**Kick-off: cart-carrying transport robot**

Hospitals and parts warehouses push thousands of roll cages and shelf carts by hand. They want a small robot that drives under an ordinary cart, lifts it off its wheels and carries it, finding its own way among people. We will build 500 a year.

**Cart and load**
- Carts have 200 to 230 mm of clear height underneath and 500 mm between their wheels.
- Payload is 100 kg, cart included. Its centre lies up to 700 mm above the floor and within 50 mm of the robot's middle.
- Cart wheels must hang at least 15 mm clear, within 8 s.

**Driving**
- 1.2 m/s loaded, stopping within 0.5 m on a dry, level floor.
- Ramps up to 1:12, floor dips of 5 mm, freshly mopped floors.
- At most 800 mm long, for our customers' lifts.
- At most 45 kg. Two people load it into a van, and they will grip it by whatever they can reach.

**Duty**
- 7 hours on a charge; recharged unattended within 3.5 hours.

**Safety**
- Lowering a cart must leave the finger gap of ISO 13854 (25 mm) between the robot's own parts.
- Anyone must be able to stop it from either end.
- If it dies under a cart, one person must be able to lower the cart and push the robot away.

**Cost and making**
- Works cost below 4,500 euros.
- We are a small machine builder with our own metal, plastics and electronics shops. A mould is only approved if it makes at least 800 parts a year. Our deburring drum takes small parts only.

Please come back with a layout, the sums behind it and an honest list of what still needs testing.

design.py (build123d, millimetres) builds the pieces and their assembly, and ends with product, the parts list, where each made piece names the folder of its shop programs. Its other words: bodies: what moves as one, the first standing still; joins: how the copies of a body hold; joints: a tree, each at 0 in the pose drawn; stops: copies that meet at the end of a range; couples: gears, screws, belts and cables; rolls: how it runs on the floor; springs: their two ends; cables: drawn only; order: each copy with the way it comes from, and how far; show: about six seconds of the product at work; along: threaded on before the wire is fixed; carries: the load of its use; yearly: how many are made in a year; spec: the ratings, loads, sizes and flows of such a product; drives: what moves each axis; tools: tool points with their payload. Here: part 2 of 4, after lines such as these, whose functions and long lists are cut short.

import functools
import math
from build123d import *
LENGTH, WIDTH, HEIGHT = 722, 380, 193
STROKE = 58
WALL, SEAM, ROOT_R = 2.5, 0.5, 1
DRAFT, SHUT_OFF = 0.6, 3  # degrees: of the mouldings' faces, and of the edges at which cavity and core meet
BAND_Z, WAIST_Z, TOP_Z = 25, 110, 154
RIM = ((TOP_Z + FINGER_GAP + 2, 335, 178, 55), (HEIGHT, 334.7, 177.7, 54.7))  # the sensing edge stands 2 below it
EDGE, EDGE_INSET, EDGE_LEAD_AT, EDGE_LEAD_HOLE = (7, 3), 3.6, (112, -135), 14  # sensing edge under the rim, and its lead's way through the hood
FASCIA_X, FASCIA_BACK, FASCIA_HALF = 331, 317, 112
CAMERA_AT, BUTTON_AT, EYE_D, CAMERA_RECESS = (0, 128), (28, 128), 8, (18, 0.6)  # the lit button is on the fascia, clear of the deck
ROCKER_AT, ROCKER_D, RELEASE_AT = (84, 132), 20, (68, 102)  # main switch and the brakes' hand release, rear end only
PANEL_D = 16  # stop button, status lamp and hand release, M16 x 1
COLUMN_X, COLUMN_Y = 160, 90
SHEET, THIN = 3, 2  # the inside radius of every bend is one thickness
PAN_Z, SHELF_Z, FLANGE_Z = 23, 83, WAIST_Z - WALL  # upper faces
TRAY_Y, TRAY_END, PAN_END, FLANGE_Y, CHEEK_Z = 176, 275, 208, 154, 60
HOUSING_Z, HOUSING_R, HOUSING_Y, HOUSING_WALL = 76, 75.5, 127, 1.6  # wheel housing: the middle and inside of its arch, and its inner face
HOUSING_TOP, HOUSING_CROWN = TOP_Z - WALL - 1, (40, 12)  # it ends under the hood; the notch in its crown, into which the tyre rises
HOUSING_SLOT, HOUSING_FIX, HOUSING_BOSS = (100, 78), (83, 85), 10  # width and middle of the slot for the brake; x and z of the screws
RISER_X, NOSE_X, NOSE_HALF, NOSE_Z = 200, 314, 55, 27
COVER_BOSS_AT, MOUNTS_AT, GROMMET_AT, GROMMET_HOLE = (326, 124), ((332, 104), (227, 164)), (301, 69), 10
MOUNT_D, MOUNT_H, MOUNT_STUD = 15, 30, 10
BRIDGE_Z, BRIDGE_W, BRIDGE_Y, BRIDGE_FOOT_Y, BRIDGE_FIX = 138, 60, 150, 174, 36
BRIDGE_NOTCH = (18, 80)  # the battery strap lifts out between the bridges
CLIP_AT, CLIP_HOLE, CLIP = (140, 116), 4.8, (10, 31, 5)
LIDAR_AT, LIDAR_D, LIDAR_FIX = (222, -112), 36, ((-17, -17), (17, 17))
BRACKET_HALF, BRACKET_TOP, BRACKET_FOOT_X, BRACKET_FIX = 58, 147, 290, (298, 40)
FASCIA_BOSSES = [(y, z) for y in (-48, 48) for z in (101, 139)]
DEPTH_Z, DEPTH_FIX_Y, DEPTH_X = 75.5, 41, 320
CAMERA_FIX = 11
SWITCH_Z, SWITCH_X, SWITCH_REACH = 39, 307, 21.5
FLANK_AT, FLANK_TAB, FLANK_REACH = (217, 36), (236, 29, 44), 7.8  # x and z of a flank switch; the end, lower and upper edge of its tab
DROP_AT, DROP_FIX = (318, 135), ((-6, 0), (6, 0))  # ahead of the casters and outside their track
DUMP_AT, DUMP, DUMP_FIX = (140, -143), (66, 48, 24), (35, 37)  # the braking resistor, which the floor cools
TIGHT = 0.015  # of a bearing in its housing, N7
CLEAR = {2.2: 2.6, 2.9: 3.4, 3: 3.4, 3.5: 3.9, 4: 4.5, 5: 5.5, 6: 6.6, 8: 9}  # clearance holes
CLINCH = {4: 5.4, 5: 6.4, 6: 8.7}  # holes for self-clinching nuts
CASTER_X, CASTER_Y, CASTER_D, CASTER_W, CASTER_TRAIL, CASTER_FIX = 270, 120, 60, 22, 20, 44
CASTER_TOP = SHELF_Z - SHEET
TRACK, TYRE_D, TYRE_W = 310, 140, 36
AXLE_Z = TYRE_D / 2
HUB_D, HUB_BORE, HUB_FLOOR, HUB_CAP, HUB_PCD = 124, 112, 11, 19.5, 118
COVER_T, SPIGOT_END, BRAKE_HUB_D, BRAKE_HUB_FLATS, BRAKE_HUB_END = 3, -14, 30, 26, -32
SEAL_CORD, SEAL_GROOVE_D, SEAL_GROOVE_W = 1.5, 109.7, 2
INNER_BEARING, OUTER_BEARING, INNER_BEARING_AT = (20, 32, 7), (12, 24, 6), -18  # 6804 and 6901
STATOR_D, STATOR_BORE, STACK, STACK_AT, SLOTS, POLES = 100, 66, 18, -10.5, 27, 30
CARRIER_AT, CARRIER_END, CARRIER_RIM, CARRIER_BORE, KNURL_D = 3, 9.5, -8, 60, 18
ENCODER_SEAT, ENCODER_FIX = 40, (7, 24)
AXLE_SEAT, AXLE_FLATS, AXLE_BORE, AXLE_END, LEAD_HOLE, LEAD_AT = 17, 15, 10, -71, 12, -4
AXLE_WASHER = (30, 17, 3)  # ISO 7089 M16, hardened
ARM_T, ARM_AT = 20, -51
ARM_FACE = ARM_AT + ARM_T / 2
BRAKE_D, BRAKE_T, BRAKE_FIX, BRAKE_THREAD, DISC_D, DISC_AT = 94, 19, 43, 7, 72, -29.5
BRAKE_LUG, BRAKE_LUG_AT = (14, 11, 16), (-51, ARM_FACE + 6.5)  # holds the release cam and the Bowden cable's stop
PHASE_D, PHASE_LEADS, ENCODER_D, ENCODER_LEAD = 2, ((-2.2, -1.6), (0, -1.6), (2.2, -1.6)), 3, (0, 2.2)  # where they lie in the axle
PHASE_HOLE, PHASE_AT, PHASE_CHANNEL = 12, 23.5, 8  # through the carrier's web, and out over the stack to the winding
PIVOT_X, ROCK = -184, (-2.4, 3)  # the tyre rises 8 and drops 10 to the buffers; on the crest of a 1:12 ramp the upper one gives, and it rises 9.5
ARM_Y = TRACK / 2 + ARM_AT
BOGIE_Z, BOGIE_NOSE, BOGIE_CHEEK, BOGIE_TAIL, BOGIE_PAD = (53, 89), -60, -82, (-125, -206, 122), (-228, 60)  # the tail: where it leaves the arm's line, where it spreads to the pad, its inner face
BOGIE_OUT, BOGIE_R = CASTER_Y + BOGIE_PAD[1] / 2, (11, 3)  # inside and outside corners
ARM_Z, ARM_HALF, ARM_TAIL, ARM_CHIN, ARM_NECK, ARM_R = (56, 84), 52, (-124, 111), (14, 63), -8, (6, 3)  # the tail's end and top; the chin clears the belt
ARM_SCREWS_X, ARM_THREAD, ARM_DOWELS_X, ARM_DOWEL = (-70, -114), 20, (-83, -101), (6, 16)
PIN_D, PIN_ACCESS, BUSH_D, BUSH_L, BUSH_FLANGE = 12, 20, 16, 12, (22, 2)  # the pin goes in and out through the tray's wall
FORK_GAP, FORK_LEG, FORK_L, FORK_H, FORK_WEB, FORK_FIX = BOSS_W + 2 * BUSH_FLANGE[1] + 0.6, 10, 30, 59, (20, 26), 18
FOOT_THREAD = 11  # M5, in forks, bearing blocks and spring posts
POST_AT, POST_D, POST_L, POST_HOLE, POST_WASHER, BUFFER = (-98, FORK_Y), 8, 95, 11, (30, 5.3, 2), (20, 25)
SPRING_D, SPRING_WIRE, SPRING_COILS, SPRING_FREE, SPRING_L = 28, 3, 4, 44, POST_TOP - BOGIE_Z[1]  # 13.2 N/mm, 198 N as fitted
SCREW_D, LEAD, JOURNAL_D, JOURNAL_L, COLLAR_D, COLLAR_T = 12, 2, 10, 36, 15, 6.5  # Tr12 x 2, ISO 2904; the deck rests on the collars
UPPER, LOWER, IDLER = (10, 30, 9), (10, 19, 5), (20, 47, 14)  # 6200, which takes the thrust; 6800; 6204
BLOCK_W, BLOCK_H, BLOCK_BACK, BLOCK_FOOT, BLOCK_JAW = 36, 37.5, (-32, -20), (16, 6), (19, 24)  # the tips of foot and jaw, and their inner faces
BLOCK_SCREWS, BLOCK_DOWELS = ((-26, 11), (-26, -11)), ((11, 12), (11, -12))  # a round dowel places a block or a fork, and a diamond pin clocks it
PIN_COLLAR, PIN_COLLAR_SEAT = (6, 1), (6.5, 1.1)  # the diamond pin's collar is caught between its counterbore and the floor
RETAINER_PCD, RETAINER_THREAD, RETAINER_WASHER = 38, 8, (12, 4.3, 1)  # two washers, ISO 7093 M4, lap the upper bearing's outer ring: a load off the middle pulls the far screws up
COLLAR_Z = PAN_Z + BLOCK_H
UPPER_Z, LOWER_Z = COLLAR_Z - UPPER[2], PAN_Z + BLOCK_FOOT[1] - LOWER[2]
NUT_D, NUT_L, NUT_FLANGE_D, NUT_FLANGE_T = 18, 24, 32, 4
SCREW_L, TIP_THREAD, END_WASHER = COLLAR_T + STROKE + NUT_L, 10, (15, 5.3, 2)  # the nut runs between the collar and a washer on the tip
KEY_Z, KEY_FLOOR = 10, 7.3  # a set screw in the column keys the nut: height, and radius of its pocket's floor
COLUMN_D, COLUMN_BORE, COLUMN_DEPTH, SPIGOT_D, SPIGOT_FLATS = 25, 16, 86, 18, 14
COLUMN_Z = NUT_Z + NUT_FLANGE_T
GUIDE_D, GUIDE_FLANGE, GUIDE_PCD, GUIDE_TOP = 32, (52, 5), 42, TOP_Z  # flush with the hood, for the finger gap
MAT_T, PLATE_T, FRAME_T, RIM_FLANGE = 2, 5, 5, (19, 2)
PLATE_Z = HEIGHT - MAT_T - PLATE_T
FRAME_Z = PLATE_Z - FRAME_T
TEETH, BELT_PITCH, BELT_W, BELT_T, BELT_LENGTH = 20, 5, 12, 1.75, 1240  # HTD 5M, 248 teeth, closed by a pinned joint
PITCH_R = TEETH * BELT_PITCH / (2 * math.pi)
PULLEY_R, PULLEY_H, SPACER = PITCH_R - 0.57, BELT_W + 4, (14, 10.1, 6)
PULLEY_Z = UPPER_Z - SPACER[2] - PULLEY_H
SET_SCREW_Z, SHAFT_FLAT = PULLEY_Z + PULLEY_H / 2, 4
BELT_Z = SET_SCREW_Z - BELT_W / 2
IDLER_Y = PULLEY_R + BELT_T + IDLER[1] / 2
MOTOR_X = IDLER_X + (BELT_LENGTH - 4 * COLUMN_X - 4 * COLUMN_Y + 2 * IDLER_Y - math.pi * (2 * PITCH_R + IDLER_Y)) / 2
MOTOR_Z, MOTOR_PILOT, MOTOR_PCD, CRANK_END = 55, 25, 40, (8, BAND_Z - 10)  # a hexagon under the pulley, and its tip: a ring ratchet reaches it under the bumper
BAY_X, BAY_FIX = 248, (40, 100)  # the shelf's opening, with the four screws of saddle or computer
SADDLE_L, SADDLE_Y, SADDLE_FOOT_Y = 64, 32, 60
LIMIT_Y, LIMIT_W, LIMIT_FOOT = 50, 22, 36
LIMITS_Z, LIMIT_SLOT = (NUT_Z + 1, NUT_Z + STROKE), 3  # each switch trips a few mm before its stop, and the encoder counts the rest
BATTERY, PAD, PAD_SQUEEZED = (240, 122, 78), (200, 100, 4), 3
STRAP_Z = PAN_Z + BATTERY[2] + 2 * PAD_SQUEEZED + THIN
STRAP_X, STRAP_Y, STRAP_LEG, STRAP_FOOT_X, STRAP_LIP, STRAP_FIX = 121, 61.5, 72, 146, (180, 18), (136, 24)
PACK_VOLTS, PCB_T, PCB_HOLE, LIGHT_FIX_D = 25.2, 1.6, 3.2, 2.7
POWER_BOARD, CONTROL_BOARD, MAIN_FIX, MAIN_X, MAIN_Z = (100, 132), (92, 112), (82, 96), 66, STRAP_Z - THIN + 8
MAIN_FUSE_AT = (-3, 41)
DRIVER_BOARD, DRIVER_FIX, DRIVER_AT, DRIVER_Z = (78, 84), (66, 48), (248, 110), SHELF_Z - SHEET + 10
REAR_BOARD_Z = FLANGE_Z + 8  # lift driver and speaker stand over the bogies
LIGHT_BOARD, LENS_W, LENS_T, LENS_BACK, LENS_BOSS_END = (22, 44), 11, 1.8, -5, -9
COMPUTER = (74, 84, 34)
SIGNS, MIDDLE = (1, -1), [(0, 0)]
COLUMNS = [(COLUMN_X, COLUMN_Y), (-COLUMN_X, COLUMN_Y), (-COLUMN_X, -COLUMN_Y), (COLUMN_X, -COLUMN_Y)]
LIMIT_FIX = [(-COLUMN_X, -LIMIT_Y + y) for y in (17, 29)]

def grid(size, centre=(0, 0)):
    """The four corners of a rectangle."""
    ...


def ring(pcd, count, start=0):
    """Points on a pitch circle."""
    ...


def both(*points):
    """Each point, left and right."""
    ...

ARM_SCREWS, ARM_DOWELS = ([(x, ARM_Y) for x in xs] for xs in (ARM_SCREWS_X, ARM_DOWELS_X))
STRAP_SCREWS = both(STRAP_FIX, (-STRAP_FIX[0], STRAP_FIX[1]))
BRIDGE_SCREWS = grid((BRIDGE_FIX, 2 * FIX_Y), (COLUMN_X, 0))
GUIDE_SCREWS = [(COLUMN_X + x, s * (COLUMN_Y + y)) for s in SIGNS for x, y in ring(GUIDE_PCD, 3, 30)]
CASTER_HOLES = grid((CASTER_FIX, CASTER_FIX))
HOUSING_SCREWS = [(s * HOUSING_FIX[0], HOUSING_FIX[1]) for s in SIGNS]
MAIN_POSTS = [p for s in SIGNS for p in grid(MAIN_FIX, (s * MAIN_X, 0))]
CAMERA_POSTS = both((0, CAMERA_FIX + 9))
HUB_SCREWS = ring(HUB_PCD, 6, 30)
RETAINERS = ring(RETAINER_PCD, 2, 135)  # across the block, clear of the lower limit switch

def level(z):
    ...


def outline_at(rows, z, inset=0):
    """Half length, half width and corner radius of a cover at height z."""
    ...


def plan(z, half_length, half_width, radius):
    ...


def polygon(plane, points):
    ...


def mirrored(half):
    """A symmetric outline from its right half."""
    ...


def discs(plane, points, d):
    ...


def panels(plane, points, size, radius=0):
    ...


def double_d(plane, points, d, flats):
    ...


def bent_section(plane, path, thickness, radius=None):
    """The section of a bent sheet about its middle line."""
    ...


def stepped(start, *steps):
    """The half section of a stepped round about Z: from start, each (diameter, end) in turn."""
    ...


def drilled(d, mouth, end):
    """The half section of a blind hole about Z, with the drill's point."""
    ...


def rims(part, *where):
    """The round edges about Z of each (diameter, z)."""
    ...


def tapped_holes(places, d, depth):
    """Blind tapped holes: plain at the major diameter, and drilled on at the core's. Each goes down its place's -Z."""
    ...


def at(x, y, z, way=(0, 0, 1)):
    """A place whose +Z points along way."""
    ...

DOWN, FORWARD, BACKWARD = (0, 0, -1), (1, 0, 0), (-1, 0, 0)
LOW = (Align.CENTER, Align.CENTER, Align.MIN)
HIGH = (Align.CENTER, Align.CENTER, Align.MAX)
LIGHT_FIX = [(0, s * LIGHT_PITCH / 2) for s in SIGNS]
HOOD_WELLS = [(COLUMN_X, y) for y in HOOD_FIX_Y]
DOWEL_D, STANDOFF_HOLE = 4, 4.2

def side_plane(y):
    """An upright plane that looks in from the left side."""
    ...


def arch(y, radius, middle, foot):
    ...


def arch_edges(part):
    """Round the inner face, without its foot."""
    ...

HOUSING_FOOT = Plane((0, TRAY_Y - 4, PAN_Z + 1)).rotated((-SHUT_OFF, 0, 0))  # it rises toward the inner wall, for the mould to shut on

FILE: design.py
def housing_room():
    """The room for the left wheel, up through the crown, and through the inner wall for its brake."""
    with BuildPart() as room:
        extrude(arch(HOUSING_Y + HOUSING_WALL, HOUSING_R, HOUSING_Z, PAN_Z - 5), HOUSING_Y - TRAY_Y, taper=-DRAFT)
        fillet(arch_edges(room), HOUSING_WALL / 2)
        extrude(panels(side_plane(HOUSING_Y + HOUSING_WALL), [(0, HOUSING_TOP)], HOUSING_CROWN), HOUSING_Y - TRAY_Y, taper=-SHUT_OFF)
        extrude(arch(HOUSING_Y, HOUSING_SLOT[0] / 2, HOUSING_SLOT[1], PAN_Z - 4), -2 * HOUSING_WALL, taper=-2)
        extrude(polygon(Plane.YZ, [(TRAY_Y - 10, PAN_Z - 5), (TRAY_Y + 1, PAN_Z + 6), (TRAY_Y + 1, PAN_Z - 5)]), HOUSING_R + 5, both=True)  # clears the tray's bend
    return room.part


def make_wheel_housing():
    """Keeps what the tyre throws away from boards and belt; the tray's wall and the hood close its outer side, and the hood its crown."""
    with BuildPart() as housing:
        extrude(arch(HOUSING_Y, HOUSING_R + HOUSING_WALL, HOUSING_Z, PAN_Z), HOUSING_Y - TRAY_Y, taper=-DRAFT)
        fillet(arch_edges(housing), 1.5 * HOUSING_WALL)
        for x, z in HOUSING_SCREWS:
            extrude(panels(side_plane(TRAY_Y), [(x - math.copysign(5, x), z)], (7, 1.6)), HOUSING_BOSS - 1, taper=1)
            with Locations(at(x, TRAY_Y, z, (0, -1, 0))):
                Cone(3.2, 3, HOUSING_BOSS, align=LOW)
                Cone(1.2, 1.08, HOUSING_BOSS, align=LOW, mode=Mode.SUBTRACT)
        add(housing_room(), mode=Mode.SUBTRACT)
        split(bisect_by=HOUSING_FOOT)
        split(bisect_by=Plane((0, HOUSING_Y, HOUSING_TOP)).rotated((DRAFT, 0, 0)), keep=Keep.BOTTOM)
    return housing.part


LIDAR_SCREWS = [(LIDAR_AT[0] + x, LIDAR_AT[1] + y) for x, y in LIDAR_FIX]


def make_guide_bridge():
    foot, leg, top = FLANGE_Z + SHEET / 2, BRIDGE_Y - SHEET / 2, BRIDGE_Z - SHEET / 2
    with BuildPart() as bridge:
        section = bent_section(Plane.YZ.offset(COLUMN_X), mirrored([(BRIDGE_FOOT_Y, foot), (leg, foot), (leg, top)]), SHEET)
        extrude(section, BRIDGE_W / 2, both=True)
        extrude(panels(level(BRIDGE_Z), [(LIDAR_AT[0] - 8, LIDAR_AT[1])], (72, 52), 6), -SHEET)  # a laser scanner hangs in this tab
        extrude(panels(level(BRIDGE_Z), [(COLUMN_X - BRIDGE_W / 2, 0)], (2 * BRIDGE_NOTCH[0], BRIDGE_NOTCH[1]), 4), -SHEET, mode=Mode.SUBTRACT)
        for points, d in ((both((COLUMN_X, COLUMN_Y)), GUIDE_D + 1), (GUIDE_SCREWS, 3), (HOOD_WELLS, CLINCH[4]), ([LIDAR_AT], LIDAR_D + 0.5),
                          (LIDAR_SCREWS, CLEAR[3]), (both(CLIP_AT), CLIP_HOLE)):
            extrude(discs(level(BRIDGE_Z), points, d), -SHEET, mode=Mode.SUBTRACT)
        with BuildSketch(level(FLANGE_Z)):  # slots take up what the bends stray, so that the bushes line up with the columns
            with Locations(*BRIDGE_SCREWS):
                SlotCenterToCenter(2, CLEAR[5], rotation=90)
        extrude(amount=SHEET, mode=Mode.SUBTRACT)
    return bridge.part


def make_battery_strap():
    foot, leg, top, lip = PAN_Z + THIN / 2, STRAP_X + THIN * 1.5, STRAP_Z - THIN / 2, STRAP_Y + THIN * 1.5
    with BuildPart() as strap:
        extrude(bent_section(Plane.XZ, mirrored([(STRAP_FOOT_X, foot), (leg, foot), (leg, top)]), THIN), STRAP_LEG / 2, both=True)
        extrude(bent_section(Plane.YZ, mirrored([(lip, STRAP_Z - STRAP_LIP[1]), (lip, top)]), THIN), STRAP_LIP[0] / 2, both=True)
        extrude(panels(level(STRAP_Z), [(0, 0)], (2 * STRAP_X - 12, 2 * STRAP_Y - 8), 3), -THIN)
        extrude(discs(level(STRAP_Z), MAIN_POSTS + CAMERA_POSTS, STANDOFF_HOLE), -THIN, mode=Mode.SUBTRACT)
        extrude(discs(level(PAN_Z), STRAP_SCREWS, CLEAR[5]), THIN, mode=Mode.SUBTRACT)
    return strap.part


def make_battery_pad():
    with BuildPart() as pad:
        extrude(panels(Plane.XY, [(0, 0)], PAD[:2], 6), PAD[2])
    return pad.part


MOTOR_SCREWS = ring(MOTOR_PCD, 4, 45)


def make_motor_saddle():
    """About the motor's axis, on its mounting face."""
    foot, leg = SHELF_Z - MOTOR_Z + SHEET / 2, SADDLE_Y + SHEET / 2
    with BuildPart() as saddle:
        extrude(bent_section(Plane.YZ, mirrored([(SADDLE_FOOT_Y, foot), (leg, foot), (leg, -SHEET / 2)]), SHEET), SADDLE_L / 2, both=True)
        for points, d in (([(0, 0)], MOTOR_PILOT + 0.3), (MOTOR_SCREWS, CLEAR[4])):
            extrude(discs(Plane.XY, points, d), -SHEET, mode=Mode.SUBTRACT)
        with BuildSketch(level(foot)):  # slots to tension the belt
            with Locations(*grid(BAY_FIX)):
                SlotCenterToCenter(6, CLEAR[5])
        extrude(amount=SHEET, both=True, mode=Mode.SUBTRACT)
    return saddle.part


def make_limit_bracket():
    """On the tray's floor, with its upright's face toward the column at y = 0."""
    top = LIMITS_Z[1] - PAN_Z + 8
    with BuildPart() as bracket:
        extrude(bent_section(Plane.YZ, [(LIMIT_FOOT, THIN / 2), (THIN / 2, THIN / 2), (THIN / 2, top)], THIN), LIMIT_W / 2, both=True)
        extrude(discs(Plane.XY, [(0, y + LIMIT_Y) for _, y in LIMIT_FIX], CLEAR[3]), THIN, mode=Mode.SUBTRACT)
        with BuildSketch(Plane.XZ):
            with Locations(*[(0, z - PAN_Z + s * LIMIT_SLOT / 2) for z, s in zip(LIMITS_Z, SIGNS)]):
                SlotCenterToCenter(LIMIT_SLOT, 8.4, rotation=90)
        extrude(amount=-THIN, mode=Mode.SUBTRACT)
    return bracket.part


CAMERA_SCREWS = [(CAMERA_AT[0], CAMERA_AT[1] + s * CAMERA_FIX) for s in SIGNS]


def make_fascia_bracket():
    foot, upright = SHELF_Z + THIN / 2, NOSE_X + THIN / 2
    with BuildPart() as bracket:
        extrude(bent_section(Plane.XZ, [(BRACKET_FOOT_X, foot), (upright, foot), (upright, BRACKET_TOP)], THIN), BRACKET_HALF, both=True)
        extrude(discs(level(SHELF_Z), both(BRACKET_FIX), CLEAR[3]), THIN, mode=Mode.SUBTRACT)
        back = Plane.YZ.offset(NOSE_X)
        for points, d in ((FASCIA_BOSSES + CAMERA_SCREWS, CLEAR[3]), ([CAMERA_AT, BUTTON_AT], 12.5)):
            extrude(discs(back, points, d), THIN, mode=Mode.SUBTRACT)
        extrude(panels(back, [(0, 101)], (76, 16), 5), THIN, mode=Mode.SUBTRACT)  # way for the leads from the sill
    return bracket.part


# ================================================================ bogies
def rounded_outline(plane, corners, hollow, radii):
    """A polygon with its hollow corners rounded to the first radius, and the others to the second."""
    with BuildSketch(plane) as sketch:
        add(polygon(Plane.XY, corners))
        for points, radius in zip((hollow, set(corners) - set(hollow)), radii):
            fillet([v for v in sketch.vertices() if (round(v.X, 3), round(v.Y, 3)) in points], radius)
    return sketch.sketch


def bogie_outline():
    """The left bogie in plan: seat for the wheel arm, cheek for the spring, tail round the lift's column with the pivot, and pad for the caster."""
    tail_front, tail_back, tail_y = BOGIE_TAIL
    inner, face, pad_end, pad_in = ARM_Y - ARM_T / 2, ARM_Y + ARM_T / 2, -CASTER_X - BOGIE_PAD[1] / 2, BOGIE_OUT - BOGIE_PAD[1]
    hollow = [(BOGIE_CHEEK, face), (tail_back, tail_y), (tail_front - tail_y + inner, tail_y)]
    corners = [(BOGIE_NOSE, inner), (BOGIE_NOSE, face), hollow[0], (BOGIE_CHEEK, BOGIE_OUT), (pad_end, BOGIE_OUT), (pad_end, pad_in),
               (tail_back - tail_y + pad_in, pad_in), hollow[1], hollow[2], (tail_front, inner)]
    return rounded_outline(level(BOGIE_Z[0]), corners, hollow, BOGIE_R)


BOGIE_SCREWS = [(x - CASTER_X, y + CASTER_Y) for x, y in CASTER_HOLES]


def make_left_bogie():
    low, high = BOGIE_Z
    with BuildPart() as bogie:
        extrude(bogie_outline(), high - low, dir=(0, 0, 1))
        with Locations((BOGIE_PAD[0], 0, CASTER_TOP)):
            Box(LENGTH, WIDTH, high, align=(Align.MAX, Align.CENTER, Align.MAX), mode=Mode.SUBTRACT)
        extrude(discs(Plane.XZ, [(PIVOT_X, AXLE_Z)], BUSH_D), -WIDTH, mode=Mode.SUBTRACT)
        chamfer([e for e in bogie.edges().filter_by(GeomType.CIRCLE) if e.is_closed], 0.3)
        # M6 for the caster, M8 and dowels for the wheel arm, and the spring post's way
        for points, d in ((BOGIE_SCREWS, 6), (ARM_SCREWS, 8), (ARM_DOWELS, ARM_DOWEL[0] - 0.02), ([POST_AT], POST_HOLE)):
            extrude(discs(level(low), points, d), high - low, mode=Mode.SUBTRACT)
        extrude(discs(level(low), ARM_SCREWS, CLEAR[8]), high - low - ARM_THREAD, mode=Mode.SUBTRACT)
    return bogie.part


def make_right_bogie():
    with BuildPart() as bogie:
        add(mirror(make_left_bogie(), Plane.XZ, mode=Mode.PRIVATE))
    return bogie.part


def make_wheel_arm():
    """About its middle plane; one piece serves both sides."""
    (low, high), (end, top), (chin_x, chin_z), seat = ARM_Z, ARM_TAIL, ARM_CHIN, BOGIE_Z[1]
    hollow = [(-ARM_HALF, seat), (ARM_NECK, high)]
    corners = [(end, seat), hollow[0], (-ARM_HALF, low), (chin_x, low), (ARM_HALF, chin_z), (ARM_HALF, high), hollow[1], (ARM_NECK - top + high, top), (end, top)]
    with BuildPart() as arm:
        extrude(rounded_outline(Plane.XZ, corners, hollow, ARM_R), ARM_T / 2, both=True)
        extrude(discs(Plane.XZ, [(0, AXLE_Z)], AXLE_SEAT), ARM_T, both=True, mode=Mode.SUBTRACT)
        chamfer([e for e in arm.edges().filter_by(GeomType.CIRCLE) if e.is_closed], 0.3)
        extrude(discs(Plane.XZ, [(s * BRAKE_FIX, AXLE_Z) for s in SIGNS], CLEAR[4]), ARM_T, both=True, mode=Mode.SUBTRACT)
        for xs, d in (((0,), 6), (ARM_SCREWS_X, CLEAR[8]), (ARM_DOWELS_X, ARM_DOWEL[0] + 0.02)):  # M6 for the axle's set screws
            extrude(discs(level(low), [(x, 0) for x in xs], d), top - low, mode=Mode.SUBTRACT)
    return arm.part


def make_spring_post():
    with BuildPart() as post:
        revolve(stepped(0, (POST_D, POST_L)), Axis.Z)
        chamfer(rims(post, (POST_D, 0), (POST_D, POST_L)), 0.4)
        add(tapped_holes([at(0, 0, 0, DOWN), Pos(0, 0, POST_L)], 5, FOOT_THREAD), mode=Mode.SUBTRACT)
    return post.part


def make_bogie_spring():
    return sleeve(SPRING_D, SPRING_D - 2 * SPRING_WIRE, SPRING_L)


def fork_section():
    gap, side = FORK_GAP / 2, FORK_GAP / 2 + FORK_LEG
    half = [(gap, FORK_WEB[0]), (gap, 0), (side, 0), (side, FORK_H), (gap, FORK_H), (gap, FORK_WEB[1])]
    with BuildSketch(Plane.YZ) as section:
        add(polygon(Plane.XY, mirrored(half)))
        fillet(section.vertices(), 0.8)
    return section.sketch


DOWEL_DEPTH = 7


def make_arm_fork():
    """Stands outside the belt, on a dowel and a diamond pin, and carries the pivot pin."""
    with BuildPart() as fork:
        extrude(fork_section(), FORK_L / 2, both=True)
        with Locations(at(0, 0, AXLE_Z - PAN_Z, (0, 1, 0))):
            Hole(PIN_D / 2)
        add(tapped_holes([at(x, y, 0, DOWN) for x, y in grid((FORK_FIX, FORK_GAP + FORK_LEG))], 5, FOOT_THREAD), mode=Mode.SUBTRACT)
        dowel_hole = revolve(drilled(DOWEL_D - 0.02, 0, DOWEL_DEPTH), Axis.Z, mode=Mode.PRIVATE)
        dowels = both((0, (FORK_GAP + FORK_LEG) / 2))
        with Locations(*dowels):
            add(dowel_hole, mode=Mode.SUBTRACT)
        extrude(discs(Plane.XY, dowels[1:], PIN_COLLAR_SEAT[0]), PIN_COLLAR_SEAT[1], mode=Mode.SUBTRACT)
    return fork.part


PIN_GRIP, CLIP_GROOVE = FORK_GAP + 2 * FORK_LEG + 0.6, (10, 1.3)  # DIN 6799 10


def make_pivot_pin():
    d, end = PIN_D - 0.03, PIN_GRIP + 4
    with BuildPart() as pin:
        revolve(stepped(-2, (PIN_D + 4, 0), (d, PIN_GRIP), (CLIP_GROOVE[0], PIN_GRIP + CLIP_GROOVE[1]), (d, end)), Axis.Z)
        chamfer(rims(pin, (d, end), (PIN_D + 4, -2)), 0.6)
    return pin.part


def sleeve(outside, bore, height):
    with BuildPart() as tube:
        with BuildSketch():
            Circle(outside / 2)
            Circle(bore / 2, mode=Mode.SUBTRACT)
        extrude(amount=height)
    return tube.part


# ================================================================ drive wheel
HUB_FACE, COLLAR_AT = -TYRE_W / 2, INNER_BEARING_AT + INNER_BEARING[2]
AXLE_TIP, ROTOR_SEAT = HUB_FLOOR + OUTER_BEARING[2], STACK_AT + STACK + 1
AXLE_FLAT_L, BRAKE_FLAT_L, AXLE_SHOULDER = 8, 8, ARM_FACE + AXLE_WASHER[2]


def make_axle():
    seat, relief = AXLE_SEAT - 0.02, ARM_AT - ARM_T / 2
    with BuildPart() as axle:
        revolve(stepped(AXLE_END, (16, relief), (14, relief + 3), (seat, AXLE_SHOULDER), (INNER_BEARING[0], COLLAR_AT), (23, CARRIER_AT),
                        (KNURL_D + 0.05, CARRIER_END), (15, HUB_FLOOR), (OUTER_BEARING[0], AXLE_TIP)), Axis.Z)  # M16 x 1.5 at the end
        revolve(drilled(AXLE_BORE, AXLE_END, LEAD_AT + 3), Axis.Z, mode=Mode.SUBTRACT)
        chamfer(rims(axle, (16, AXLE_END)), 1)
        chamfer(rims(axle, (INNER_BEARING[0], AXLE_SHOULDER), (KNURL_D + 0.05, CARRIER_END), (OUTER_BEARING[0], AXLE_TIP), (AXLE_BORE, AXLE_END)), 0.4)
        extrude(discs(Plane.XZ, [(0, LEAD_AT)], LEAD_HOLE), 15, both=True, mode=Mode.SUBTRACT)
        with Locations(*[(0, s * (AXLE_FLATS / 2 + 2), ARM_AT) for s in SIGNS]):
            Box(AXLE_SEAT, 4, AXLE_FLAT_L, mode=Mode.SUBTRACT)
    return axle.part


ENCODER_SCREWS = [(s * ENCODER_FIX[0], ENCODER_FIX[1]) for s in SIGNS]
ENCODER_SINK, HUB_THREAD = 6.8, 7


def make_stator_carrier():
    seat, shoulder = STATOR_BORE - 0.06, STACK_AT + STACK
    with BuildPart() as carrier:
        revolve(stepped(CARRIER_RIM, (seat, shoulder), (STATOR_BORE + 4, CARRIER_END)), Axis.Z)
        revolve(stepped(CARRIER_RIM, (CARRIER_BORE, CARRIER_AT), (KNURL_D, CARRIER_END)), Axis.Z, mode=Mode.SUBTRACT)
        chamfer(rims(carrier, (seat, CARRIER_RIM), (KNURL_D, CARRIER_AT)), 0.5)
        with Locations(*[(x, y, CARRIER_END) for x, y in ENCODER_SCREWS]):
            CounterSinkHole(CLEAR[3] / 2, ENCODER_SINK / 2, CARRIER_END - CARRIER_AT, counter_sink_angle=90)
        extrude(discs(level(CARRIER_AT), [(0, -PHASE_AT)], PHASE_HOLE), CARRIER_END, mode=Mode.SUBTRACT)
        with Locations((0, -PHASE_AT, shoulder)):
            Box(PHASE_CHANNEL, STATOR_BORE, CARRIER_END, align=(Align.CENTER, Align.MAX, Align.MIN), mode=Mode.SUBTRACT)
    return carrier.part


def make_hub():
    with BuildPart() as hub:
        revolve(stepped(HUB_FACE, (HUB_D, -HUB_FACE), (40, HUB_CAP)), Axis.Z)
        revolve(stepped(HUB_FACE, (HUB_BORE, ROTOR_SEAT), (HUB_BORE - 5, HUB_FLOOR), (OUTER_BEARING[1] - TIGHT, AXLE_TIP), (20, AXLE_TIP + 0.5)), Axis.Z, mode=Mode.SUBTRACT)
        chamfer(rims(hub, (HUB_D, -HUB_FACE), (40, HUB_CAP)), 1)
        chamfer(rims(hub, (HUB_BORE, HUB_FACE), (OUTER_BEARING[1] - TIGHT, HUB_FLOOR)), 0.5)
        add(tapped_holes([at(x, y, HUB_FACE, DOWN) for x, y in HUB_SCREWS], 3, HUB_THREAD), mode=Mode.SUBTRACT)
    return hub.part


def make_hub_cover():
    spigot, back = HUB_BORE - 0.1, HUB_FACE - COVER_T
    with BuildPart() as cover:
        revolve(stepped(BRAKE_HUB_END, (BRAKE_HUB_D, back), (HUB_D, HUB_FACE), (SEAL_GROOVE_D, HUB_FACE + SEAL_GROOVE_W), (spigot, SPIGOT_END), (ENCODER_SEAT - 0.04, COLLAR_AT)), Axis.Z)
        revolve(stepped(BRAKE_HUB_END, (INNER_BEARING[0] + 1, INNER_BEARING_AT - 0.5), (28, INNER_BEARING_AT), (INNER_BEARING[1] - TIGHT, COLLAR_AT)), Axis.Z, mode=Mode.SUBTRACT)
        chamfer(rims(cover, (BRAKE_HUB_D, BRAKE_HUB_END), (HUB_D, back), (spigot, SPIGOT_END), (INNER_BEARING[1] - TIGHT, COLLAR_AT), (ENCODER_SEAT - 0.04, COLLAR_AT)), 0.5)
        extrude(discs(level(back), HUB_SCREWS, CLEAR[3]), COVER_T, mode=Mode.SUBTRACT)
        with Locations(*[(0, s * (BRAKE_HUB_FLATS / 2 + 2), BRAKE_HUB_END) for s in SIGNS]):  # flats that drive the brake disc
            Box(BRAKE_HUB_D, 4, BRAKE_FLAT_L, align=LOW, mode=Mode.SUBTRACT)
    return cover.part


def make_tyre():
    with BuildPart() as tyre:
        revolve(stepped(-TYRE_W / 2, (TYRE_D, TYRE_W / 2)), Axis.Z)
        fillet(tyre.edges().filter_by(GeomType.CIRCLE), 5)
        Hole(HUB_D / 2)
    return tyre.part


# ================================================================ lift
RELIEF_D, RELIEF_L, SCREW_FLAT_L, KEY_POCKET = 9.3, 4, 10, 3.2


def make_lead_screw():
    """From the underside of its collar, which stands on the upper bearing's inner ring."""
    with BuildPart() as screw:
        revolve(stepped(-JOURNAL_L, (JOURNAL_D, 0), (COLLAR_D, COLLAR_T), (RELIEF_D, COLLAR_T + RELIEF_L), (SCREW_D, SCREW_L)), Axis.Z)
        chamfer(rims(screw, (SCREW_D, SCREW_L)), 1.3)
        chamfer(rims(screw, (JOURNAL_D, -JOURNAL_L)), 0.5)
        add(tapped_holes([Pos(0, 0, SCREW_L)], 5, TIP_THREAD), mode=Mode.SUBTRACT)
        with Locations((0, SHAFT_FLAT + 1, SET_SCREW_Z - COLLAR_Z)):
            Box(JOURNAL_D, 2, SCREW_FLAT_L, mode=Mode.SUBTRACT)
    return screw.part


def make_lift_nut():
    seat = NUT_D - 0.06
    with BuildPart() as nut:
        revolve(stepped(0, (NUT_FLANGE_D, NUT_FLANGE_T), (seat, NUT_L)), Axis.Z)
        Hole(SCREW_D / 2)
        chamfer(rims(nut, (seat, NUT_L), (NUT_FLANGE_D, 0)), 0.6)
        extrude(discs(Plane.XZ.offset(KEY_FLOOR), [(0, NUT_FLANGE_T + KEY_Z)], KEY_POCKET), NUT_D, mode=Mode.SUBTRACT)
    return nut.part


COLUMN_L, SPIGOT_L, COLUMN_THREAD = FRAME_Z - COLUMN_Z, FRAME_T - 0.3, 17

def make_column():
    d, top = COLUMN_D - 0.04, COLUMN_L + SPIGOT_L
    with BuildPart() as column:
        revolve(stepped(0, (d, COLUMN_L), (SPIGOT_D, top)), Axis.Z)
        revolve(stepped(0, (NUT_D, NUT_L - NUT_FLANGE_T + 1)), Axis.Z, mode=Mode.SUBTRACT)
        revolve(drilled(COLUMN_BORE, 0, COLUMN_DEPTH), Axis.Z, mode=Mode.SUBTRACT)
        chamfer(rims(column, (d, COLUMN_L), (d, 0), (SPIGOT_D, top), (NUT_D, 0)), 0.5)
        add(tapped_holes([Pos(0, 0, top)], 6, COLUMN_THREAD), mode=Mode.SUBTRACT)
        extrude(discs(Plane.XZ, [(0, KEY_Z)], 3), COLUMN_D, mode=Mode.SUBTRACT)  # M3
        with Locations(*[(0, s * (SPIGOT_FLATS / 2 + 2), COLUMN_L) for s in SIGNS]):
            Box(SPIGOT_D, 4, FRAME_T, align=LOW, mode=Mode.SUBTRACT)
    return column.part


GUIDE_LOW, GUIDE_HIGH = COLUMN_Z + STROKE - BRIDGE_Z + 2, GUIDE_TOP - BRIDGE_Z


def make_guide_bush():
    """From its flange's underside."""
    bore = COLUMN_D + 0.1
    with BuildPart() as bush:
        revolve(stepped(GUIDE_LOW, (GUIDE_D, 0), GUIDE_FLANGE, (GUIDE_D, GUIDE_HIGH)), Axis.Z)
        Hole(bore / 2)
        chamfer(rims(bush, (bore, GUIDE_LOW), (bore, GUIDE_HIGH), (GUIDE_D, GUIDE_LOW), (GUIDE_D, GUIDE_HIGH)), 0.6)
        extrude(discs(Plane.XY, ring(GUIDE_PCD, 3, 30), CLEAR[3]), GUIDE_FLANGE[1], mode=Mode.SUBTRACT)
    return bush.part


def block_section():
    (back, throat), (foot_tip, foot), (jaw_tip, jaw) = BLOCK_BACK, BLOCK_FOOT, BLOCK_JAW
    with BuildSketch(Plane.XZ) as section:
        add(polygon(Plane.XY, [(back, 0), (foot_tip, 0), (foot_tip, foot), (throat, foot), (throat, jaw), (jaw_tip, jaw), (jaw_tip, BLOCK_H), (back, BLOCK_H)]))
        fillet(section.vertices(), 0.8)
    return section.sketch


UPPER_SEAT, LOWER_SEAT, JAW_BORE, FOOT_BORE = UPPER[1] - TIGHT, LOWER[1] - TIGHT, 25, 16  # the shoulders bear on the outer rings only


def make_bearing_block():
    """A bearing on each side of the pulley. Its back stands inside the belt's loop, so that the belt goes on from outside."""
    with BuildPart() as block:
        extrude(block_section(), BLOCK_W / 2, both=True)
        revolve(stepped(0, (FOOT_BORE, LOWER_Z - PAN_Z), (LOWER_SEAT, BLOCK_JAW[1]), (JAW_BORE, UPPER_Z - PAN_Z), (UPPER_SEAT, BLOCK_H)), Axis.Z, mode=Mode.SUBTRACT)
        chamfer(rims(block, (LOWER_SEAT, BLOCK_FOOT[1]), (UPPER_SEAT, BLOCK_H)), 0.4)
        add(tapped_holes([Pos(x, y, BLOCK_H) for x, y in RETAINERS], 4, RETAINER_THREAD), mode=Mode.SUBTRACT)
        add(tapped_holes([at(x, y, 0, DOWN) for x, y in BLOCK_SCREWS], 5, FOOT_THREAD), mode=Mode.SUBTRACT)
        extrude(discs(Plane.XY, BLOCK_DOWELS, DOWEL_D - 0.02), BLOCK_FOOT[1], mode=Mode.SUBTRACT)
        extrude(discs(Plane.XY, BLOCK_DOWELS[1:], PIN_COLLAR_SEAT[0]), PIN_COLLAR_SEAT[1], mode=Mode.SUBTRACT)
    return block.part


IDLER_Z, IDLER_FOOT_D = BELT_Z + (BELT_W - IDLER[2]) / 2, 26


def make_idler_post():
    """Tapped M6 right through; the bearing's seat is m5."""
    seat, top = IDLER[0] + 0.012, IDLER_Z - PAN_Z + IDLER[2]
    with BuildPart() as post:
        revolve(stepped(0, (IDLER_FOOT_D, IDLER_Z - PAN_Z), (seat, top)), Axis.Z)
        Hole(3)
        chamfer(rims(post, (seat, top), (IDLER_FOOT_D, 0)), 0.4)
    return post.part


# ================================================================ bare boards
def bare_board(size, holes, d):
    with BuildPart() as board:
        extrude(panels(Plane.XY, [(0, 0)], size, 2), PCB_T)
        extrude(discs(Plane.XY, holes, d), PCB_T, mode=Mode.SUBTRACT)
    return board.part


def make_power_board():
    with BuildPart() as board:
        add(bare_board(POWER_BOARD, grid(MAIN_FIX), PCB_HOLE))
        extrude(discs(Plane.XY, [MAIN_FUSE_AT], 2.4), PCB_T, mode=Mode.SUBTRACT)  # for the fuse holder's peg
    return board.part


def make_control_board():
    return bare_board(CONTROL_BOARD, grid(MAIN_FIX), PCB_HOLE)


def make_driver_board():
    return bare_board(DRIVER_BOARD, grid(DRIVER_FIX), PCB_HOLE)


def make_light_board():
    return bare_board(LIGHT_BOARD, LIGHT_FIX, LIGHT_FIX_D)


# ================================================================ standard parts
def hexagon(plane, flats):
    with BuildSketch(plane) as sketch:
        RegularPolygon(flats / 2, 6, major_radius=False)
    return sketch.sketch


def make_cap_screw(d, length):  # ISO 4762
    head, key = {3: (5.5, 2.5), 4: (7, 3), 5: (8.5, 4), 6: (10, 5), 8: (13, 6)}[d]
    with BuildPart() as screw:
        revolve(stepped(-length, (d, 0), (head, d)), Axis.Z)
        extrude(hexagon(level(d), key), -0.55 * d, mode=Mode.SUBTRACT)
    return screw.part


def make_button_screw(d, length):  # ISO 7380
    head, key = {3: (5.7, 2), 4: (7.6, 2.5), 5: (9.5, 3), 6: (10.5, 4)}[d]
    with BuildPart() as screw:
        revolve(polygon(Plane.XZ, [(0, -length), (d / 2, -length), (d / 2, 0), (head / 2, 0), (head / 2, 0.1 * d), (0.65 * key, 0.55 * d), (0, 0.55 * d)]), Axis.Z)
        extrude(hexagon(level(0.55 * d), key), -0.35 * d, mode=Mode.SUBTRACT)
    return screw.part


def make_countersunk_screw(d, length):  # ISO 10642
    with BuildPart() as screw:
        revolve(polygon(Plane.XZ, [(0, -length), (d / 2, -length), (d / 2, -0.62 * d), (1.12 * d, 0), (0, 0)]), Axis.Z)
        extrude(hexagon(Plane.XY, 2 * d / 3), -0.44 * d, mode=Mode.SUBTRACT)
    return screw.part


def make_set_screw(d, length):  # ISO 4026
    with BuildPart() as screw:
        Cylinder(d / 2, length, align=HIGH)
        chamfer(rims(screw, (d, -length)), 0.12 * d)
        extrude(hexagon(Plane.XY, d / 2), -0.5 * d, mode=Mode.SUBTRACT)
    return screw.part


def make_tapping_screw(d, length):
    with BuildPart() as screw:
        revolve(polygon(Plane.XZ, [(0, -length), (0.1 * d, -length), (d / 2, 0.8 * d - length), (d / 2, 0), (0.95 * d, 0), (0.95 * d, 0.45 * d), (0.6 * d, 0.8 * d), (0, 0.8 * d)]), Axis.Z)
    return screw.part


def make_nut(d, flats, height):
    with BuildPart() as nut:
        extrude(hexagon(Plane.XY, flats), height)
        Hole(d / 2)
    return nut.part


def make_clinch_nut(d):
    body, height = {4: (7.9, 2), 5: (8.7, 2), 6: (11, 4)}[d]
    with BuildPart() as nut:
        revolve(stepped(-0.9, (CLINCH[d], 0), (body, height)), Axis.Z)
        Hole(d / 2)
    return nut.part


def make_dowel(d, length):  # ISO 2338
    with BuildPart() as dowel:
        Cylinder(d / 2, length, align=LOW)
        chamfer(dowel.edges().filter_by(GeomType.CIRCLE), 0.4)
    return dowel.part


def make_diamond_pin(d, length, head, land):
    """A shank to press in, a collar, and an f7 head that is relieved to two lands. These lie across the line to the round dowel, whose distance may then be 0.1 off."""
    head_d, slope = d - 0.02, math.tan(math.radians(30))
    tip = (head_d + land / slope) / 2
    with BuildPart() as pin:
        revolve(stepped(0, (head_d, head), (PIN_COLLAR[0], head + PIN_COLLAR[1]), (d, length)), Axis.Z)
        chamfer(rims(pin, (head_d, 0), (d, length)), 0.3)
        with BuildSketch():
            Circle(d)
            add(polygon(Plane.XY, [(tip, 0), (0, tip * slope), (-tip, 0), (0, -tip * slope)]), mode=Mode.SUBTRACT)
        extrude(amount=head, mode=Mode.SUBTRACT)
    return pin.part


def make_e_clip():  # DIN 6799 10
    with BuildPart() as clip:
        with BuildSketch():
            Circle(10)
            Circle(CLIP_GROOVE[0] / 2, mode=Mode.SUBTRACT)
            with Locations((6, 0)):
                Rectangle(12, 8.3, mode=Mode.SUBTRACT)
        extrude(amount=1.2)
    return clip.part


def make_o_ring():  # a ring of 108 x 1.5, as it lies stretched in its groove
    with BuildPart() as seal:
        Torus((SEAL_GROOVE_D + SEAL_CORD) / 2, SEAL_CORD / 2)
    return seal.part


def bearing_rings(bore, outside, width):
    """Inner and outer ring of a sealed ball bearing."""
    parting = bore + 0.32 * (outside - bore)
    return sleeve(parting, bore, width), sleeve(outside, parting + 0.1, width)


def make_pivot_bush():
    with BuildPart() as bush:
        revolve(stepped(BUSH_FLANGE[1] - BUSH_L, (BUSH_D + 0.035, 0), BUSH_FLANGE), Axis.Z)  # s7
        Hole(PIN_D / 2 + 0.02)
    return bush.part


def make_buffer():
    return sleeve(BUFFER[0], POST_D - 0.2, BUFFER[1])


def make_hood_plug():
    """A blind grommet for the rear hood, which no lead passes."""
    with BuildPart() as plug:
        revolve(stepped(-WALL - 2.5, (EDGE_LEAD_HOLE + 1.2, -WALL), (EDGE_LEAD_HOLE, 0), (EDGE_LEAD_HOLE + 3, 1)), Axis.Z)
        chamfer(rims(plug, (EDGE_LEAD_HOLE + 1.2, -WALL - 2.5)), 1.5)
        revolve(stepped(-WALL - 2.5, (EDGE_LEAD_HOLE - 4, -0.5)), Axis.Z, mode=Mode.SUBTRACT)
    return plug.part


def make_grommet():
    with BuildPart() as grommet:
        revolve(stepped(-SHEET - 2.5, (11.2, -SHEET), (GROMMET_HOLE, 0), (14, 2)), Axis.Z)
        chamfer(rims(grommet, (11.2, -SHEET - 2.5)), 1.5)
        Hole(2.5)
    return grommet.part


def make_lead_seal():
    """Shuts the axle's bore, and grips the four leads where they leave it."""
    with BuildPart() as seal:
        Cylinder(AXLE_BORE / 2 + 0.5, 8, align=LOW)
        chamfer(rims(seal, (AXLE_BORE + 1, 8)), 0.8)
        for points, d in ((PHASE_LEADS, PHASE_D), ([ENCODER_LEAD], ENCODER_D)):
            with Locations(*points):
                Hole(d / 2)
    return seal.part


def make_wire_saddle():
    """Hangs under the sheet by its split barb."""
    width, height, depth = CLIP
    with BuildPart() as saddle:
        extrude(panels(Plane.YZ, [(0, -height / 2)], (width, height), 2), depth / 2, both=True)
        extrude(panels(Plane.YZ, [(0, -height / 2)], (width - 3, height - 3), 1), depth / 2, both=True, mode=Mode.SUBTRACT)
        revolve(stepped(0, (CLIP_HOLE - 0.1, SHEET + 0.1)), Axis.Z)
        with Locations((0, 0, SHEET + 0.1)):
            Cone(CLIP_HOLE / 2 + 0.35, 1.6, 2.5, align=LOW)
        Box(2, width, 2 * SHEET, align=LOW, mode=Mode.SUBTRACT)
    return saddle.part


def make_rubber_mount():
    with BuildPart() as mount:
        revolve(stepped(-MOUNT_H, (MOUNT_D, 0), (4, MOUNT_STUD)), Axis.Z)
        revolve(stepped(-MOUNT_H, (4, 7 - MOUNT_H)), Axis.Z, mode=Mode.SUBTRACT)
    return mount.part


def make_stator():
    with BuildPart() as stator:
        with BuildSketch(level(STACK_AT)):
            Circle(STATOR_D / 2)
            Circle(STATOR_BORE / 2, mode=Mode.SUBTRACT)
            with PolarLocations(STATOR_D / 2 - 7.5, SLOTS):
                Rectangle(10, 5, mode=Mode.SUBTRACT)
            with PolarLocations(STATOR_D / 2 - 1, SLOTS):
                Rectangle(4, 1.8, mode=Mode.SUBTRACT)
        extrude(amount=STACK)
    return stator.part


WINDING_R = (STATOR_D / 2 - 12.4, STATOR_D / 2 - 2.6)


def make_winding():
    with BuildPart() as winding:
        for z in (STACK_AT - 2.5, STACK_AT + STACK):
            with BuildSketch(level(z)):
                Circle(WINDING_R[1])
                Circle(WINDING_R[0], mode=Mode.SUBTRACT)
            extrude(amount=2.5)
        with BuildSketch(level(STACK_AT)):
            with PolarLocations(STATOR_D / 2 - 7.6, SLOTS):
                Rectangle(9.4, 4.8)
        extrude(amount=STACK)
    return winding.part


def make_rotor():
    with BuildPart() as rotor:
        with BuildSketch(level(ROTOR_SEAT)):
            Circle(HUB_BORE / 2 - 0.03)
            Circle(STATOR_D / 2 + 0.6, mode=Mode.SUBTRACT)
            with PolarLocations(STATOR_D / 2 + 1.5, POLES):  # gaps between the magnets
                Rectangle(3, 1.2, mode=Mode.SUBTRACT)
        extrude(amount=-STACK - 2)
    return rotor.part


def make_encoder_head():
    with BuildPart() as head:
        extrude(panels(level(CARRIER_AT), [(0, ENCODER_FIX[1] - 1)], (20, 8), 2), COLLAR_AT + 1 - CARRIER_AT)
        extrude(discs(level(CARRIER_AT), ENCODER_SCREWS, 3), -6, mode=Mode.SUBTRACT)
    return head.part


def make_brake():
    end = ARM_FACE + BRAKE_T
    with BuildPart() as brake:
        revolve(stepped(ARM_FACE, (BRAKE_D, DISC_AT - 0.2), (BRAKE_D - 4, DISC_AT + 3.2), (BRAKE_D, end)), Axis.Z)
        with Locations((BRAKE_LUG_AT[0], 0, BRAKE_LUG_AT[1])):
            Box(BRAKE_LUG[0], BRAKE_LUG[2], BRAKE_LUG[1])
        revolve(stepped(ARM_FACE, (AXLE_WASHER[0] + 0.2, BRAKE_HUB_END - 1), (BRAKE_HUB_D + 2, DISC_AT - 0.2), (DISC_D + 2, DISC_AT + 3.2), (BRAKE_HUB_D + 2, end)), Axis.Z, mode=Mode.SUBTRACT)
        extrude(discs(level(ARM_FACE), [(s * BRAKE_FIX, 0) for s in SIGNS], 4), BRAKE_THREAD, mode=Mode.SUBTRACT)
    return brake.part


def make_brake_disc():
    with BuildPart() as disc:
        revolve(stepped(DISC_AT, (DISC_D, DISC_AT + 3)), Axis.Z)
        extrude(double_d(level(DISC_AT), [(0, 0)], BRAKE_HUB_D + 0.2, BRAKE_HUB_FLATS + 0.2), 3, mode=Mode.SUBTRACT)
    return disc.part


MOTOR_D, MOTOR_LEADS = 57, (134, 136)  # the heights at which encoder and phase leads leave


def make_gearmotor():
    with BuildPart() as motor:
        revolve(stepped(-SHEET, (MOTOR_PILOT, 0), (52, 38), (MOTOR_D, 44), (MOTOR_D - 3, 62), (MOTOR_D, 83), (44, 90)), Axis.Z)
        revolve(stepped(-SHEET, (JOURNAL_D + 0.1, 20)), Axis.Z, mode=Mode.SUBTRACT)
        extrude(discs(Plane.XY, MOTOR_SCREWS, 4), 9, mode=Mode.SUBTRACT)
    return motor.part


def make_gearmotor_shaft():
    with BuildPart() as shaft:
        revolve(stepped(PULLEY_Z - MOTOR_Z, (JOURNAL_D, 19.9)), Axis.Z)
        extrude(hexagon(level(PULLEY_Z - MOTOR_Z), CRANK_END[0]), CRANK_END[1] - PULLEY_Z)
        with Locations((0, SHAFT_FLAT + 1, SET_SCREW_Z - MOTOR_Z)):
            Box(JOURNAL_D, 2, SCREW_FLAT_L, mode=Mode.SUBTRACT)
    return shaft.part


def make_pulley():
    flange = 2 * PITCH_R + 4
    with BuildPart() as pulley:
        with BuildSketch(level(1)):
            Circle(PULLEY_R)
            with PolarLocations(PULLEY_R - 0.6, TEETH):
                Circle(1.55, mode=Mode.SUBTRACT)
        extrude(amount=PULLEY_H - 2)
        for z in (0, PULLEY_H - 1):
            revolve(stepped(z, (flange, z + 1)), Axis.Z)
        Hole(JOURNAL_D / 2 + 0.01)
        extrude(discs(Plane.XZ, [(0, SET_SCREW_Z - PULLEY_Z)], 4), -flange, mode=Mode.SUBTRACT)
    return pulley.part


def make_belt():
    """Its back, which lies on the pulleys' tips; the teeth are left out"""
    def loop(r):
        x, y, back = COLUMN_X + r, COLUMN_Y + r, IDLER_Y - r
        with BuildSketch() as area:
            RectangleRounded(2 * x, 2 * y, r)
            with Locations((-MOTOR_X / 2, 0)):
                SlotCenterToCenter(MOTOR_X, 2 * r)
            fillet([v for v in area.vertices() if abs(v.X + x) < 0.01 and abs(abs(v.Y) - r) < 0.01], back)
        return area.sketch
    with BuildPart() as belt:
        extrude(loop(PULLEY_R + BELT_T) - loop(PULLEY_R), BELT_W)
    return belt.part


def make_caster_plate():
    with BuildPart() as plate:
        extrude(panels(level(CASTER_TOP), [(0, 0)], (60, 60), 6), -3)
        revolve(stepped(63, (16, 66), (10, 71), (44, CASTER_TOP - 3)), Axis.Z)
        extrude(discs(level(CASTER_TOP), CASTER_HOLES, CLEAR[6]), -3, mode=Mode.SUBTRACT)
    return plate.part


def make_caster_fork():
    axle = (-CASTER_TRAIL, CASTER_D / 2)
    with BuildPart() as fork:
        revolve(stepped(66.1, (44, 70.9)), Axis.Z)
        Hole(5.05)
        for side in SIGNS:
            with BuildSketch(Plane.XZ.offset(side * (CASTER_W / 2 + 1))):
                add(polygon(Plane.XY, [(-16, 67), (axle[0] - 8, axle[1]), (axle[0] + 7, axle[1] - 4), (16, 60), (16, 67)]))
                with Locations(axle):
                    Circle(8.1)
            extrude(amount=side * 2.5)
        extrude(discs(Plane.XZ, [axle], 8), CASTER_W / 2 + 5, both=True)
    return fork.part


def make_caster_wheel():
    with BuildPart() as wheel:
        revolve(stepped(-CASTER_W / 2, (CASTER_D, CASTER_W / 2)), Axis.Z)
        fillet(wheel.edges().filter_by(GeomType.CIRCLE), 8)  # a crowned tread swings round easily under load
        revolve(stepped(-CASTER_W / 2 - 0.8, (16, CASTER_W / 2 + 0.8)), Axis.Z)
        Hole(4.05)
    return wheel.part


def make_battery():
    with BuildPart() as battery:
        Box(*BATTERY, align=LOW)
        fillet(battery.edges(), 4)
    return battery.part


DUMP_FOOT = 4


def make_braking_resistor():
    length, width, height = DUMP
    with BuildPart() as resistor:
        Box(length, width, DUMP_FOOT, align=LOW)
        Box(length, 27, height, align=LOW)
        with Locations(*[(0, 5 * k, height) for k in range(-2, 3)]):  # fins
            Box(length, 2, 3, align=HIGH, mode=Mode.SUBTRACT)
        extrude(discs(Plane.XY, grid(DUMP_FIX), 4), DUMP_FOOT, mode=Mode.SUBTRACT)
    return resistor.part


EDGE_Z = PLATE_Z - RIM_FLANGE[1] - EDGE[1]


def make_sensing_edge():
    """A ribbon switch all round under the rim: the lowest part of the deck's edge."""
    with BuildPart() as edge:
        extrude(plan(EDGE_Z, *outline_at(RIM, RIM[0][0], EDGE_INSET)), EDGE[1])
        extrude(plan(EDGE_Z, *outline_at(RIM, RIM[0][0], EDGE_INSET + EDGE[0])), EDGE[1], mode=Mode.SUBTRACT)
        fillet(edge.edges().group_by(Axis.Z)[0], 1.5)
    return edge.part


def make_computer():
    length, width, height = COMPUTER
    with BuildPart() as computer:
        extrude(panels(Plane.XY, [(0, 0)], (length, BAY_FIX[1] + 14), 4), 3)
        extrude(panels(Plane.XY, [(0, 0)], (length, width), 4), height)
        extrude(discs(Plane.XY, grid(BAY_FIX), CLEAR[5]), 3, mode=Mode.SUBTRACT)
        with Locations(*[(2, 6 * k, height) for k in range(-6, 7)]):  # fins, and the well of the fan
            Box(44, 3.5, 12, align=HIGH, mode=Mode.SUBTRACT)
        with Locations((2, 0, height)):
            Cylinder(19.5, 10, align=HIGH, mode=Mode.SUBTRACT)
            Cylinder(8, 12, align=HIGH)
    return computer.part


LIDAR_BASE, LIDAR_Z = (44, 44, 4), BRIDGE_Z - SHEET


def make_lidar():
    """From the upper face of its flange."""
    with BuildPart() as lidar:
        extrude(panels(Plane.XY, [(0, 0)], LIDAR_BASE[:2], 4), -LIDAR_BASE[2])
        revolve(stepped(0, (LIDAR_D, 20), (LIDAR_D - 2, 26), (LIDAR_D, 29)), Axis.Z)
        extrude(discs(Plane.XY, LIDAR_FIX, 3), -LIDAR_BASE[2], mode=Mode.SUBTRACT)
    return lidar.part


CAMERA_BODY = 12


def make_camera():
    """From the face that lies on the bracket's back; it looks along +Z."""
    with BuildPart() as camera:
        extrude(panels(Plane.XY, [(0, 0)], (30, 30), 3), -CAMERA_BODY)
        revolve(stepped(0, (12, 12), (EYE_D, FASCIA_X - NOSE_X)), Axis.Z)
        extrude(discs(Plane.XY, [(0, s * CAMERA_FIX) for s in SIGNS], 3), -6, mode=Mode.SUBTRACT)
    return camera.part


def make_cart_camera():
    with BuildPart() as camera:
        extrude(panels(Plane.XY, [(0, 0)], (20, 50), 3), 3)
        extrude(panels(Plane.XY, [(0, 0)], (30, 30), 3), 31)
        revolve(stepped(31, (20, TOP_Z - MAIN_Z), (12, TOP_Z - MAIN_Z + 1)), Axis.Z)
        extrude(discs(Plane.XY, CAMERA_POSTS, CLEAR[3]), 3, mode=Mode.SUBTRACT)
    return camera.part


def make_depth_camera():
    """From the face that lies on the fascia's bosses; it looks along +Z."""
    ears = [(s * DEPTH_FIX_Y, 0) for s in SIGNS]
    with BuildPart() as camera:
        extrude(panels(Plane.XY, [(0, 0)], (2 * DEPTH_FIX_Y + 8, 11), 2), -1.6)
        extrude(panels(Plane.XY, [(0, 0)], (62, 11), 2), 10)
        extrude(discs(level(10), [(-9, 0), (9, 0)], 8), 2)
        extrude(discs(Plane.XY, ears, CLEAR[2.2]), -1.6, mode=Mode.SUBTRACT)
    return camera.part


def make_drop_sensor():
    """Hangs under a wing, and looks 30 degrees ahead of straight down."""
    with BuildPart() as sensor:
        extrude(polygon(Plane.XZ, [(-12, 0), (-12, -8), (0, -18), (12, -11), (12, 0)]), 6, both=True)
        extrude(discs(Plane.XY, DROP_FIX, 3), -7, mode=Mode.SUBTRACT)
    return sensor.part


FLANK_BARREL = (-26, 4.5)


def make_flank_switch():
    """From the outer face of its tab; M8 x 1, set to the bumper's wall between two nuts."""
    with BuildPart() as switch:
        revolve(stepped(FLANK_BARREL[0], (8, FLANK_BARREL[1]), (4, FLANK_REACH)), Axis.Z)
    return switch.part


def make_bumper_switch():
    """From the foot of its bush, M12 x 1; it is set to the bumper's pad between two nuts."""
    with BuildPart() as switch:
        extrude(panels(Plane.XY, [(0, 0)], (44, 18), 2), -16)
        revolve(stepped(0, (12, 13), (7, SWITCH_REACH)), Axis.Z)
    return switch.part


LIMIT_SWITCH_L, LIMIT_FACE = 34, COLUMN_Y - NUT_FLANGE_D / 2 - 1


def make_limit_switch():
    """From its sensing face; M8 x 1."""
    with BuildPart() as switch:
        Cylinder(4, LIMIT_SWITCH_L, align=LOW)
    return switch.part


STOP_L, STOP_TRAVEL, BUTTON_L, LAMP_L, ROCKER_L = 25, 4, 23, 26, 24
RELEASE_L, RELEASE_PULL, RELEASE_ROOM = 36, 15, (-24, -3)  # the knob's plunger runs in this room


def make_stop_switch():
    with BuildPart() as switch:
        revolve(stepped(-STOP_L, (15, -14), (PANEL_D, 0), (22, 6)), Axis.Z)
        revolve(stepped(-STOP_TRAVEL - 1, (12.1, 6)), Axis.Z, mode=Mode.SUBTRACT)
    return switch.part


def make_stop_mushroom():
    with BuildPart() as mushroom:
        revolve(stepped(0, (12, 10), (29, 18)), Axis.Z)
        fillet(rims(mushroom, (29, 18)), 4)
    return mushroom.part


def make_lit_button():
    with BuildPart() as button:
        revolve(stepped(-BUTTON_L, (6, -10), (EYE_D, 0), (9.5, 0.8), (6, 1.8)), Axis.Z)
    return button.part


def make_status_lamp():
    with BuildPart() as lamp:
        revolve(stepped(-LAMP_L, (14, -14), (PANEL_D, 0), (20, 1.5), (14, 2)), Axis.Z)
        chamfer(rims(lamp, (20, 1.5)), 1)
    return lamp.part


def make_release_body():
    with BuildPart() as body:
        revolve(stepped(-RELEASE_L, (14, -14), (PANEL_D, 0), (20, 3)), Axis.Z)
        revolve(stepped(RELEASE_ROOM[0], (11.1, RELEASE_ROOM[1]), (8.1, 3)), Axis.Z, mode=Mode.SUBTRACT)
    return body.part


def make_release_knob():
    """Pulled out, it draws both brakes' Bowden cables, and latches."""
    with BuildPart() as knob:
        revolve(stepped(RELEASE_ROOM[0], (11, RELEASE_ROOM[1] - RELEASE_PULL), (8, 14), (24, 21)), Axis.Z)
        fillet(rims(knob, (24, 14), (24, 21)), 2)
    return knob.part


def make_rocker():
    with BuildPart() as rocker:
        revolve(stepped(-ROCKER_L, (12, -16), (ROCKER_D, 0), (23, 2)), Axis.Z)
        extrude(polygon(Plane.YZ, [(-7, 2), (7, 2), (7, 5), (0, 3), (-7, 2.8)]), 6, both=True)
    return rocker.part


SPEAKER_H = 14


def make_speaker():
    with BuildPart() as speaker:
        extrude(panels(Plane.XY, [(0, 0)], (DRIVER_FIX[0] + 9, DRIVER_FIX[1] + 9), 4), PCB_T)
        extrude(panels(Plane.XY, [(0, 0)], (56, 56), 6), SPEAKER_H)
        extrude(discs(Plane.XY, grid(DRIVER_FIX), PCB_HOLE), PCB_T, mode=Mode.SUBTRACT)
        with Locations((0, 0, SPEAKER_H)):
            Cone(6, 21, 5, align=HIGH, mode=Mode.SUBTRACT)
    return speaker.part


ANTENNAS = [(s * 76, 103) for s in SIGNS]  # y and z, behind the front fascia


def make_antenna():
    with BuildPart() as antenna:
        Box(30, 10, 1, align=HIGH)
    return antenna.part


# ================================================================ sockets on the boards: x, y and the socket's height
VH, PH, XT30, MSTB = 11, 6, 11, 12  # all keyed, with their mouths up
XT30_PITCH, MSTB_PITCH, XT60_PITCH, XT60_H = 5, 5.08, 7.2, 8.4  # the pack's XT60 lies at the board's left edge and looks out
POWER_SOCKETS = {"rear stop": (-33, 61, PH), "pack data": (-20, 61, PH), "left brake": (14, 61, PH), "left drive": (28, 59, XT30),
                 "lift drive": (-28, -59, XT30), "front stop": (41.5, -61, PH), "right brake": (14, -61, PH), "right drive": (28, -59, XT30),
                 "charge": (-44, 38, XT30), "release": (-45, -15, PH), "rocker": (-44, -34, VH), "computer": (44, -30, VH), "link": (45, 20, PH), "resistor": (3, -59, XT30)}
CONTROL_SOCKETS = {"speaker": (-30, 49, PH), "rear light": (-17, 49, PH), "rear drop": (-4, 49, PH), "left drive": (24, 49, PH), "lift drive": (-26, -49, PH),
                   "right drive": (24, -49, PH), "link": (-40, 20, PH), "computer": (40, -20, PH), "deck edge": (40, -33, PH)}
DRIVER_SOCKETS = {"bus": (-30, 35, PH), "feedback": (-6.5, 35, PH), "phases": (13, 35, MSTB), "power": (29, 35, XT30),
                  **{f"port {k + 1}": (26.25 - 10.5 * k, -35, PH) for k in range(6)}}
LIGHT_SOCKET = (0, 17, PH)

# ================================================================ places
ENDS = [Rot(0, 0, 0), Rot(0, 0, 180)]  # front, rear
AXLES = [at(0, s * TRACK / 2, AXLE_Z, (0, s, 0)) for s in SIGNS]  # left, right
SHAFTS = [Pos(x, y) for x, y in COLUMNS] + [Pos(-MOTOR_X, 0)]
RAISED = Pos(0, 0, STROKE)
POWER_SEAT, CONTROL_SEAT = Pos(-MAIN_X, 0, MAIN_Z), Pos(MAIN_X, 0, MAIN_Z)
DRIVER_SEATS = [Pos(*DRIVER_AT, DRIVER_Z), Pos(DRIVER_AT[0], -DRIVER_AT[1], DRIVER_Z) * ENDS[1], ENDS[1] * Pos(*DRIVER_AT, REAR_BOARD_Z)]  # left, right, lift
SPEAKER_SEAT = Pos(-DRIVER_AT[0], DRIVER_AT[1], REAR_BOARD_Z)
SHELF_SEATS = [Pos(-2 * DRIVER_AT[0], 0), ENDS[1]]  # left, right
FLANKS = [end * at(FLANK_AT[0], s * (TRAY_Y + SHEET), FLANK_AT[1], (0, s, 0)) for end in ENDS for s in SIGNS]
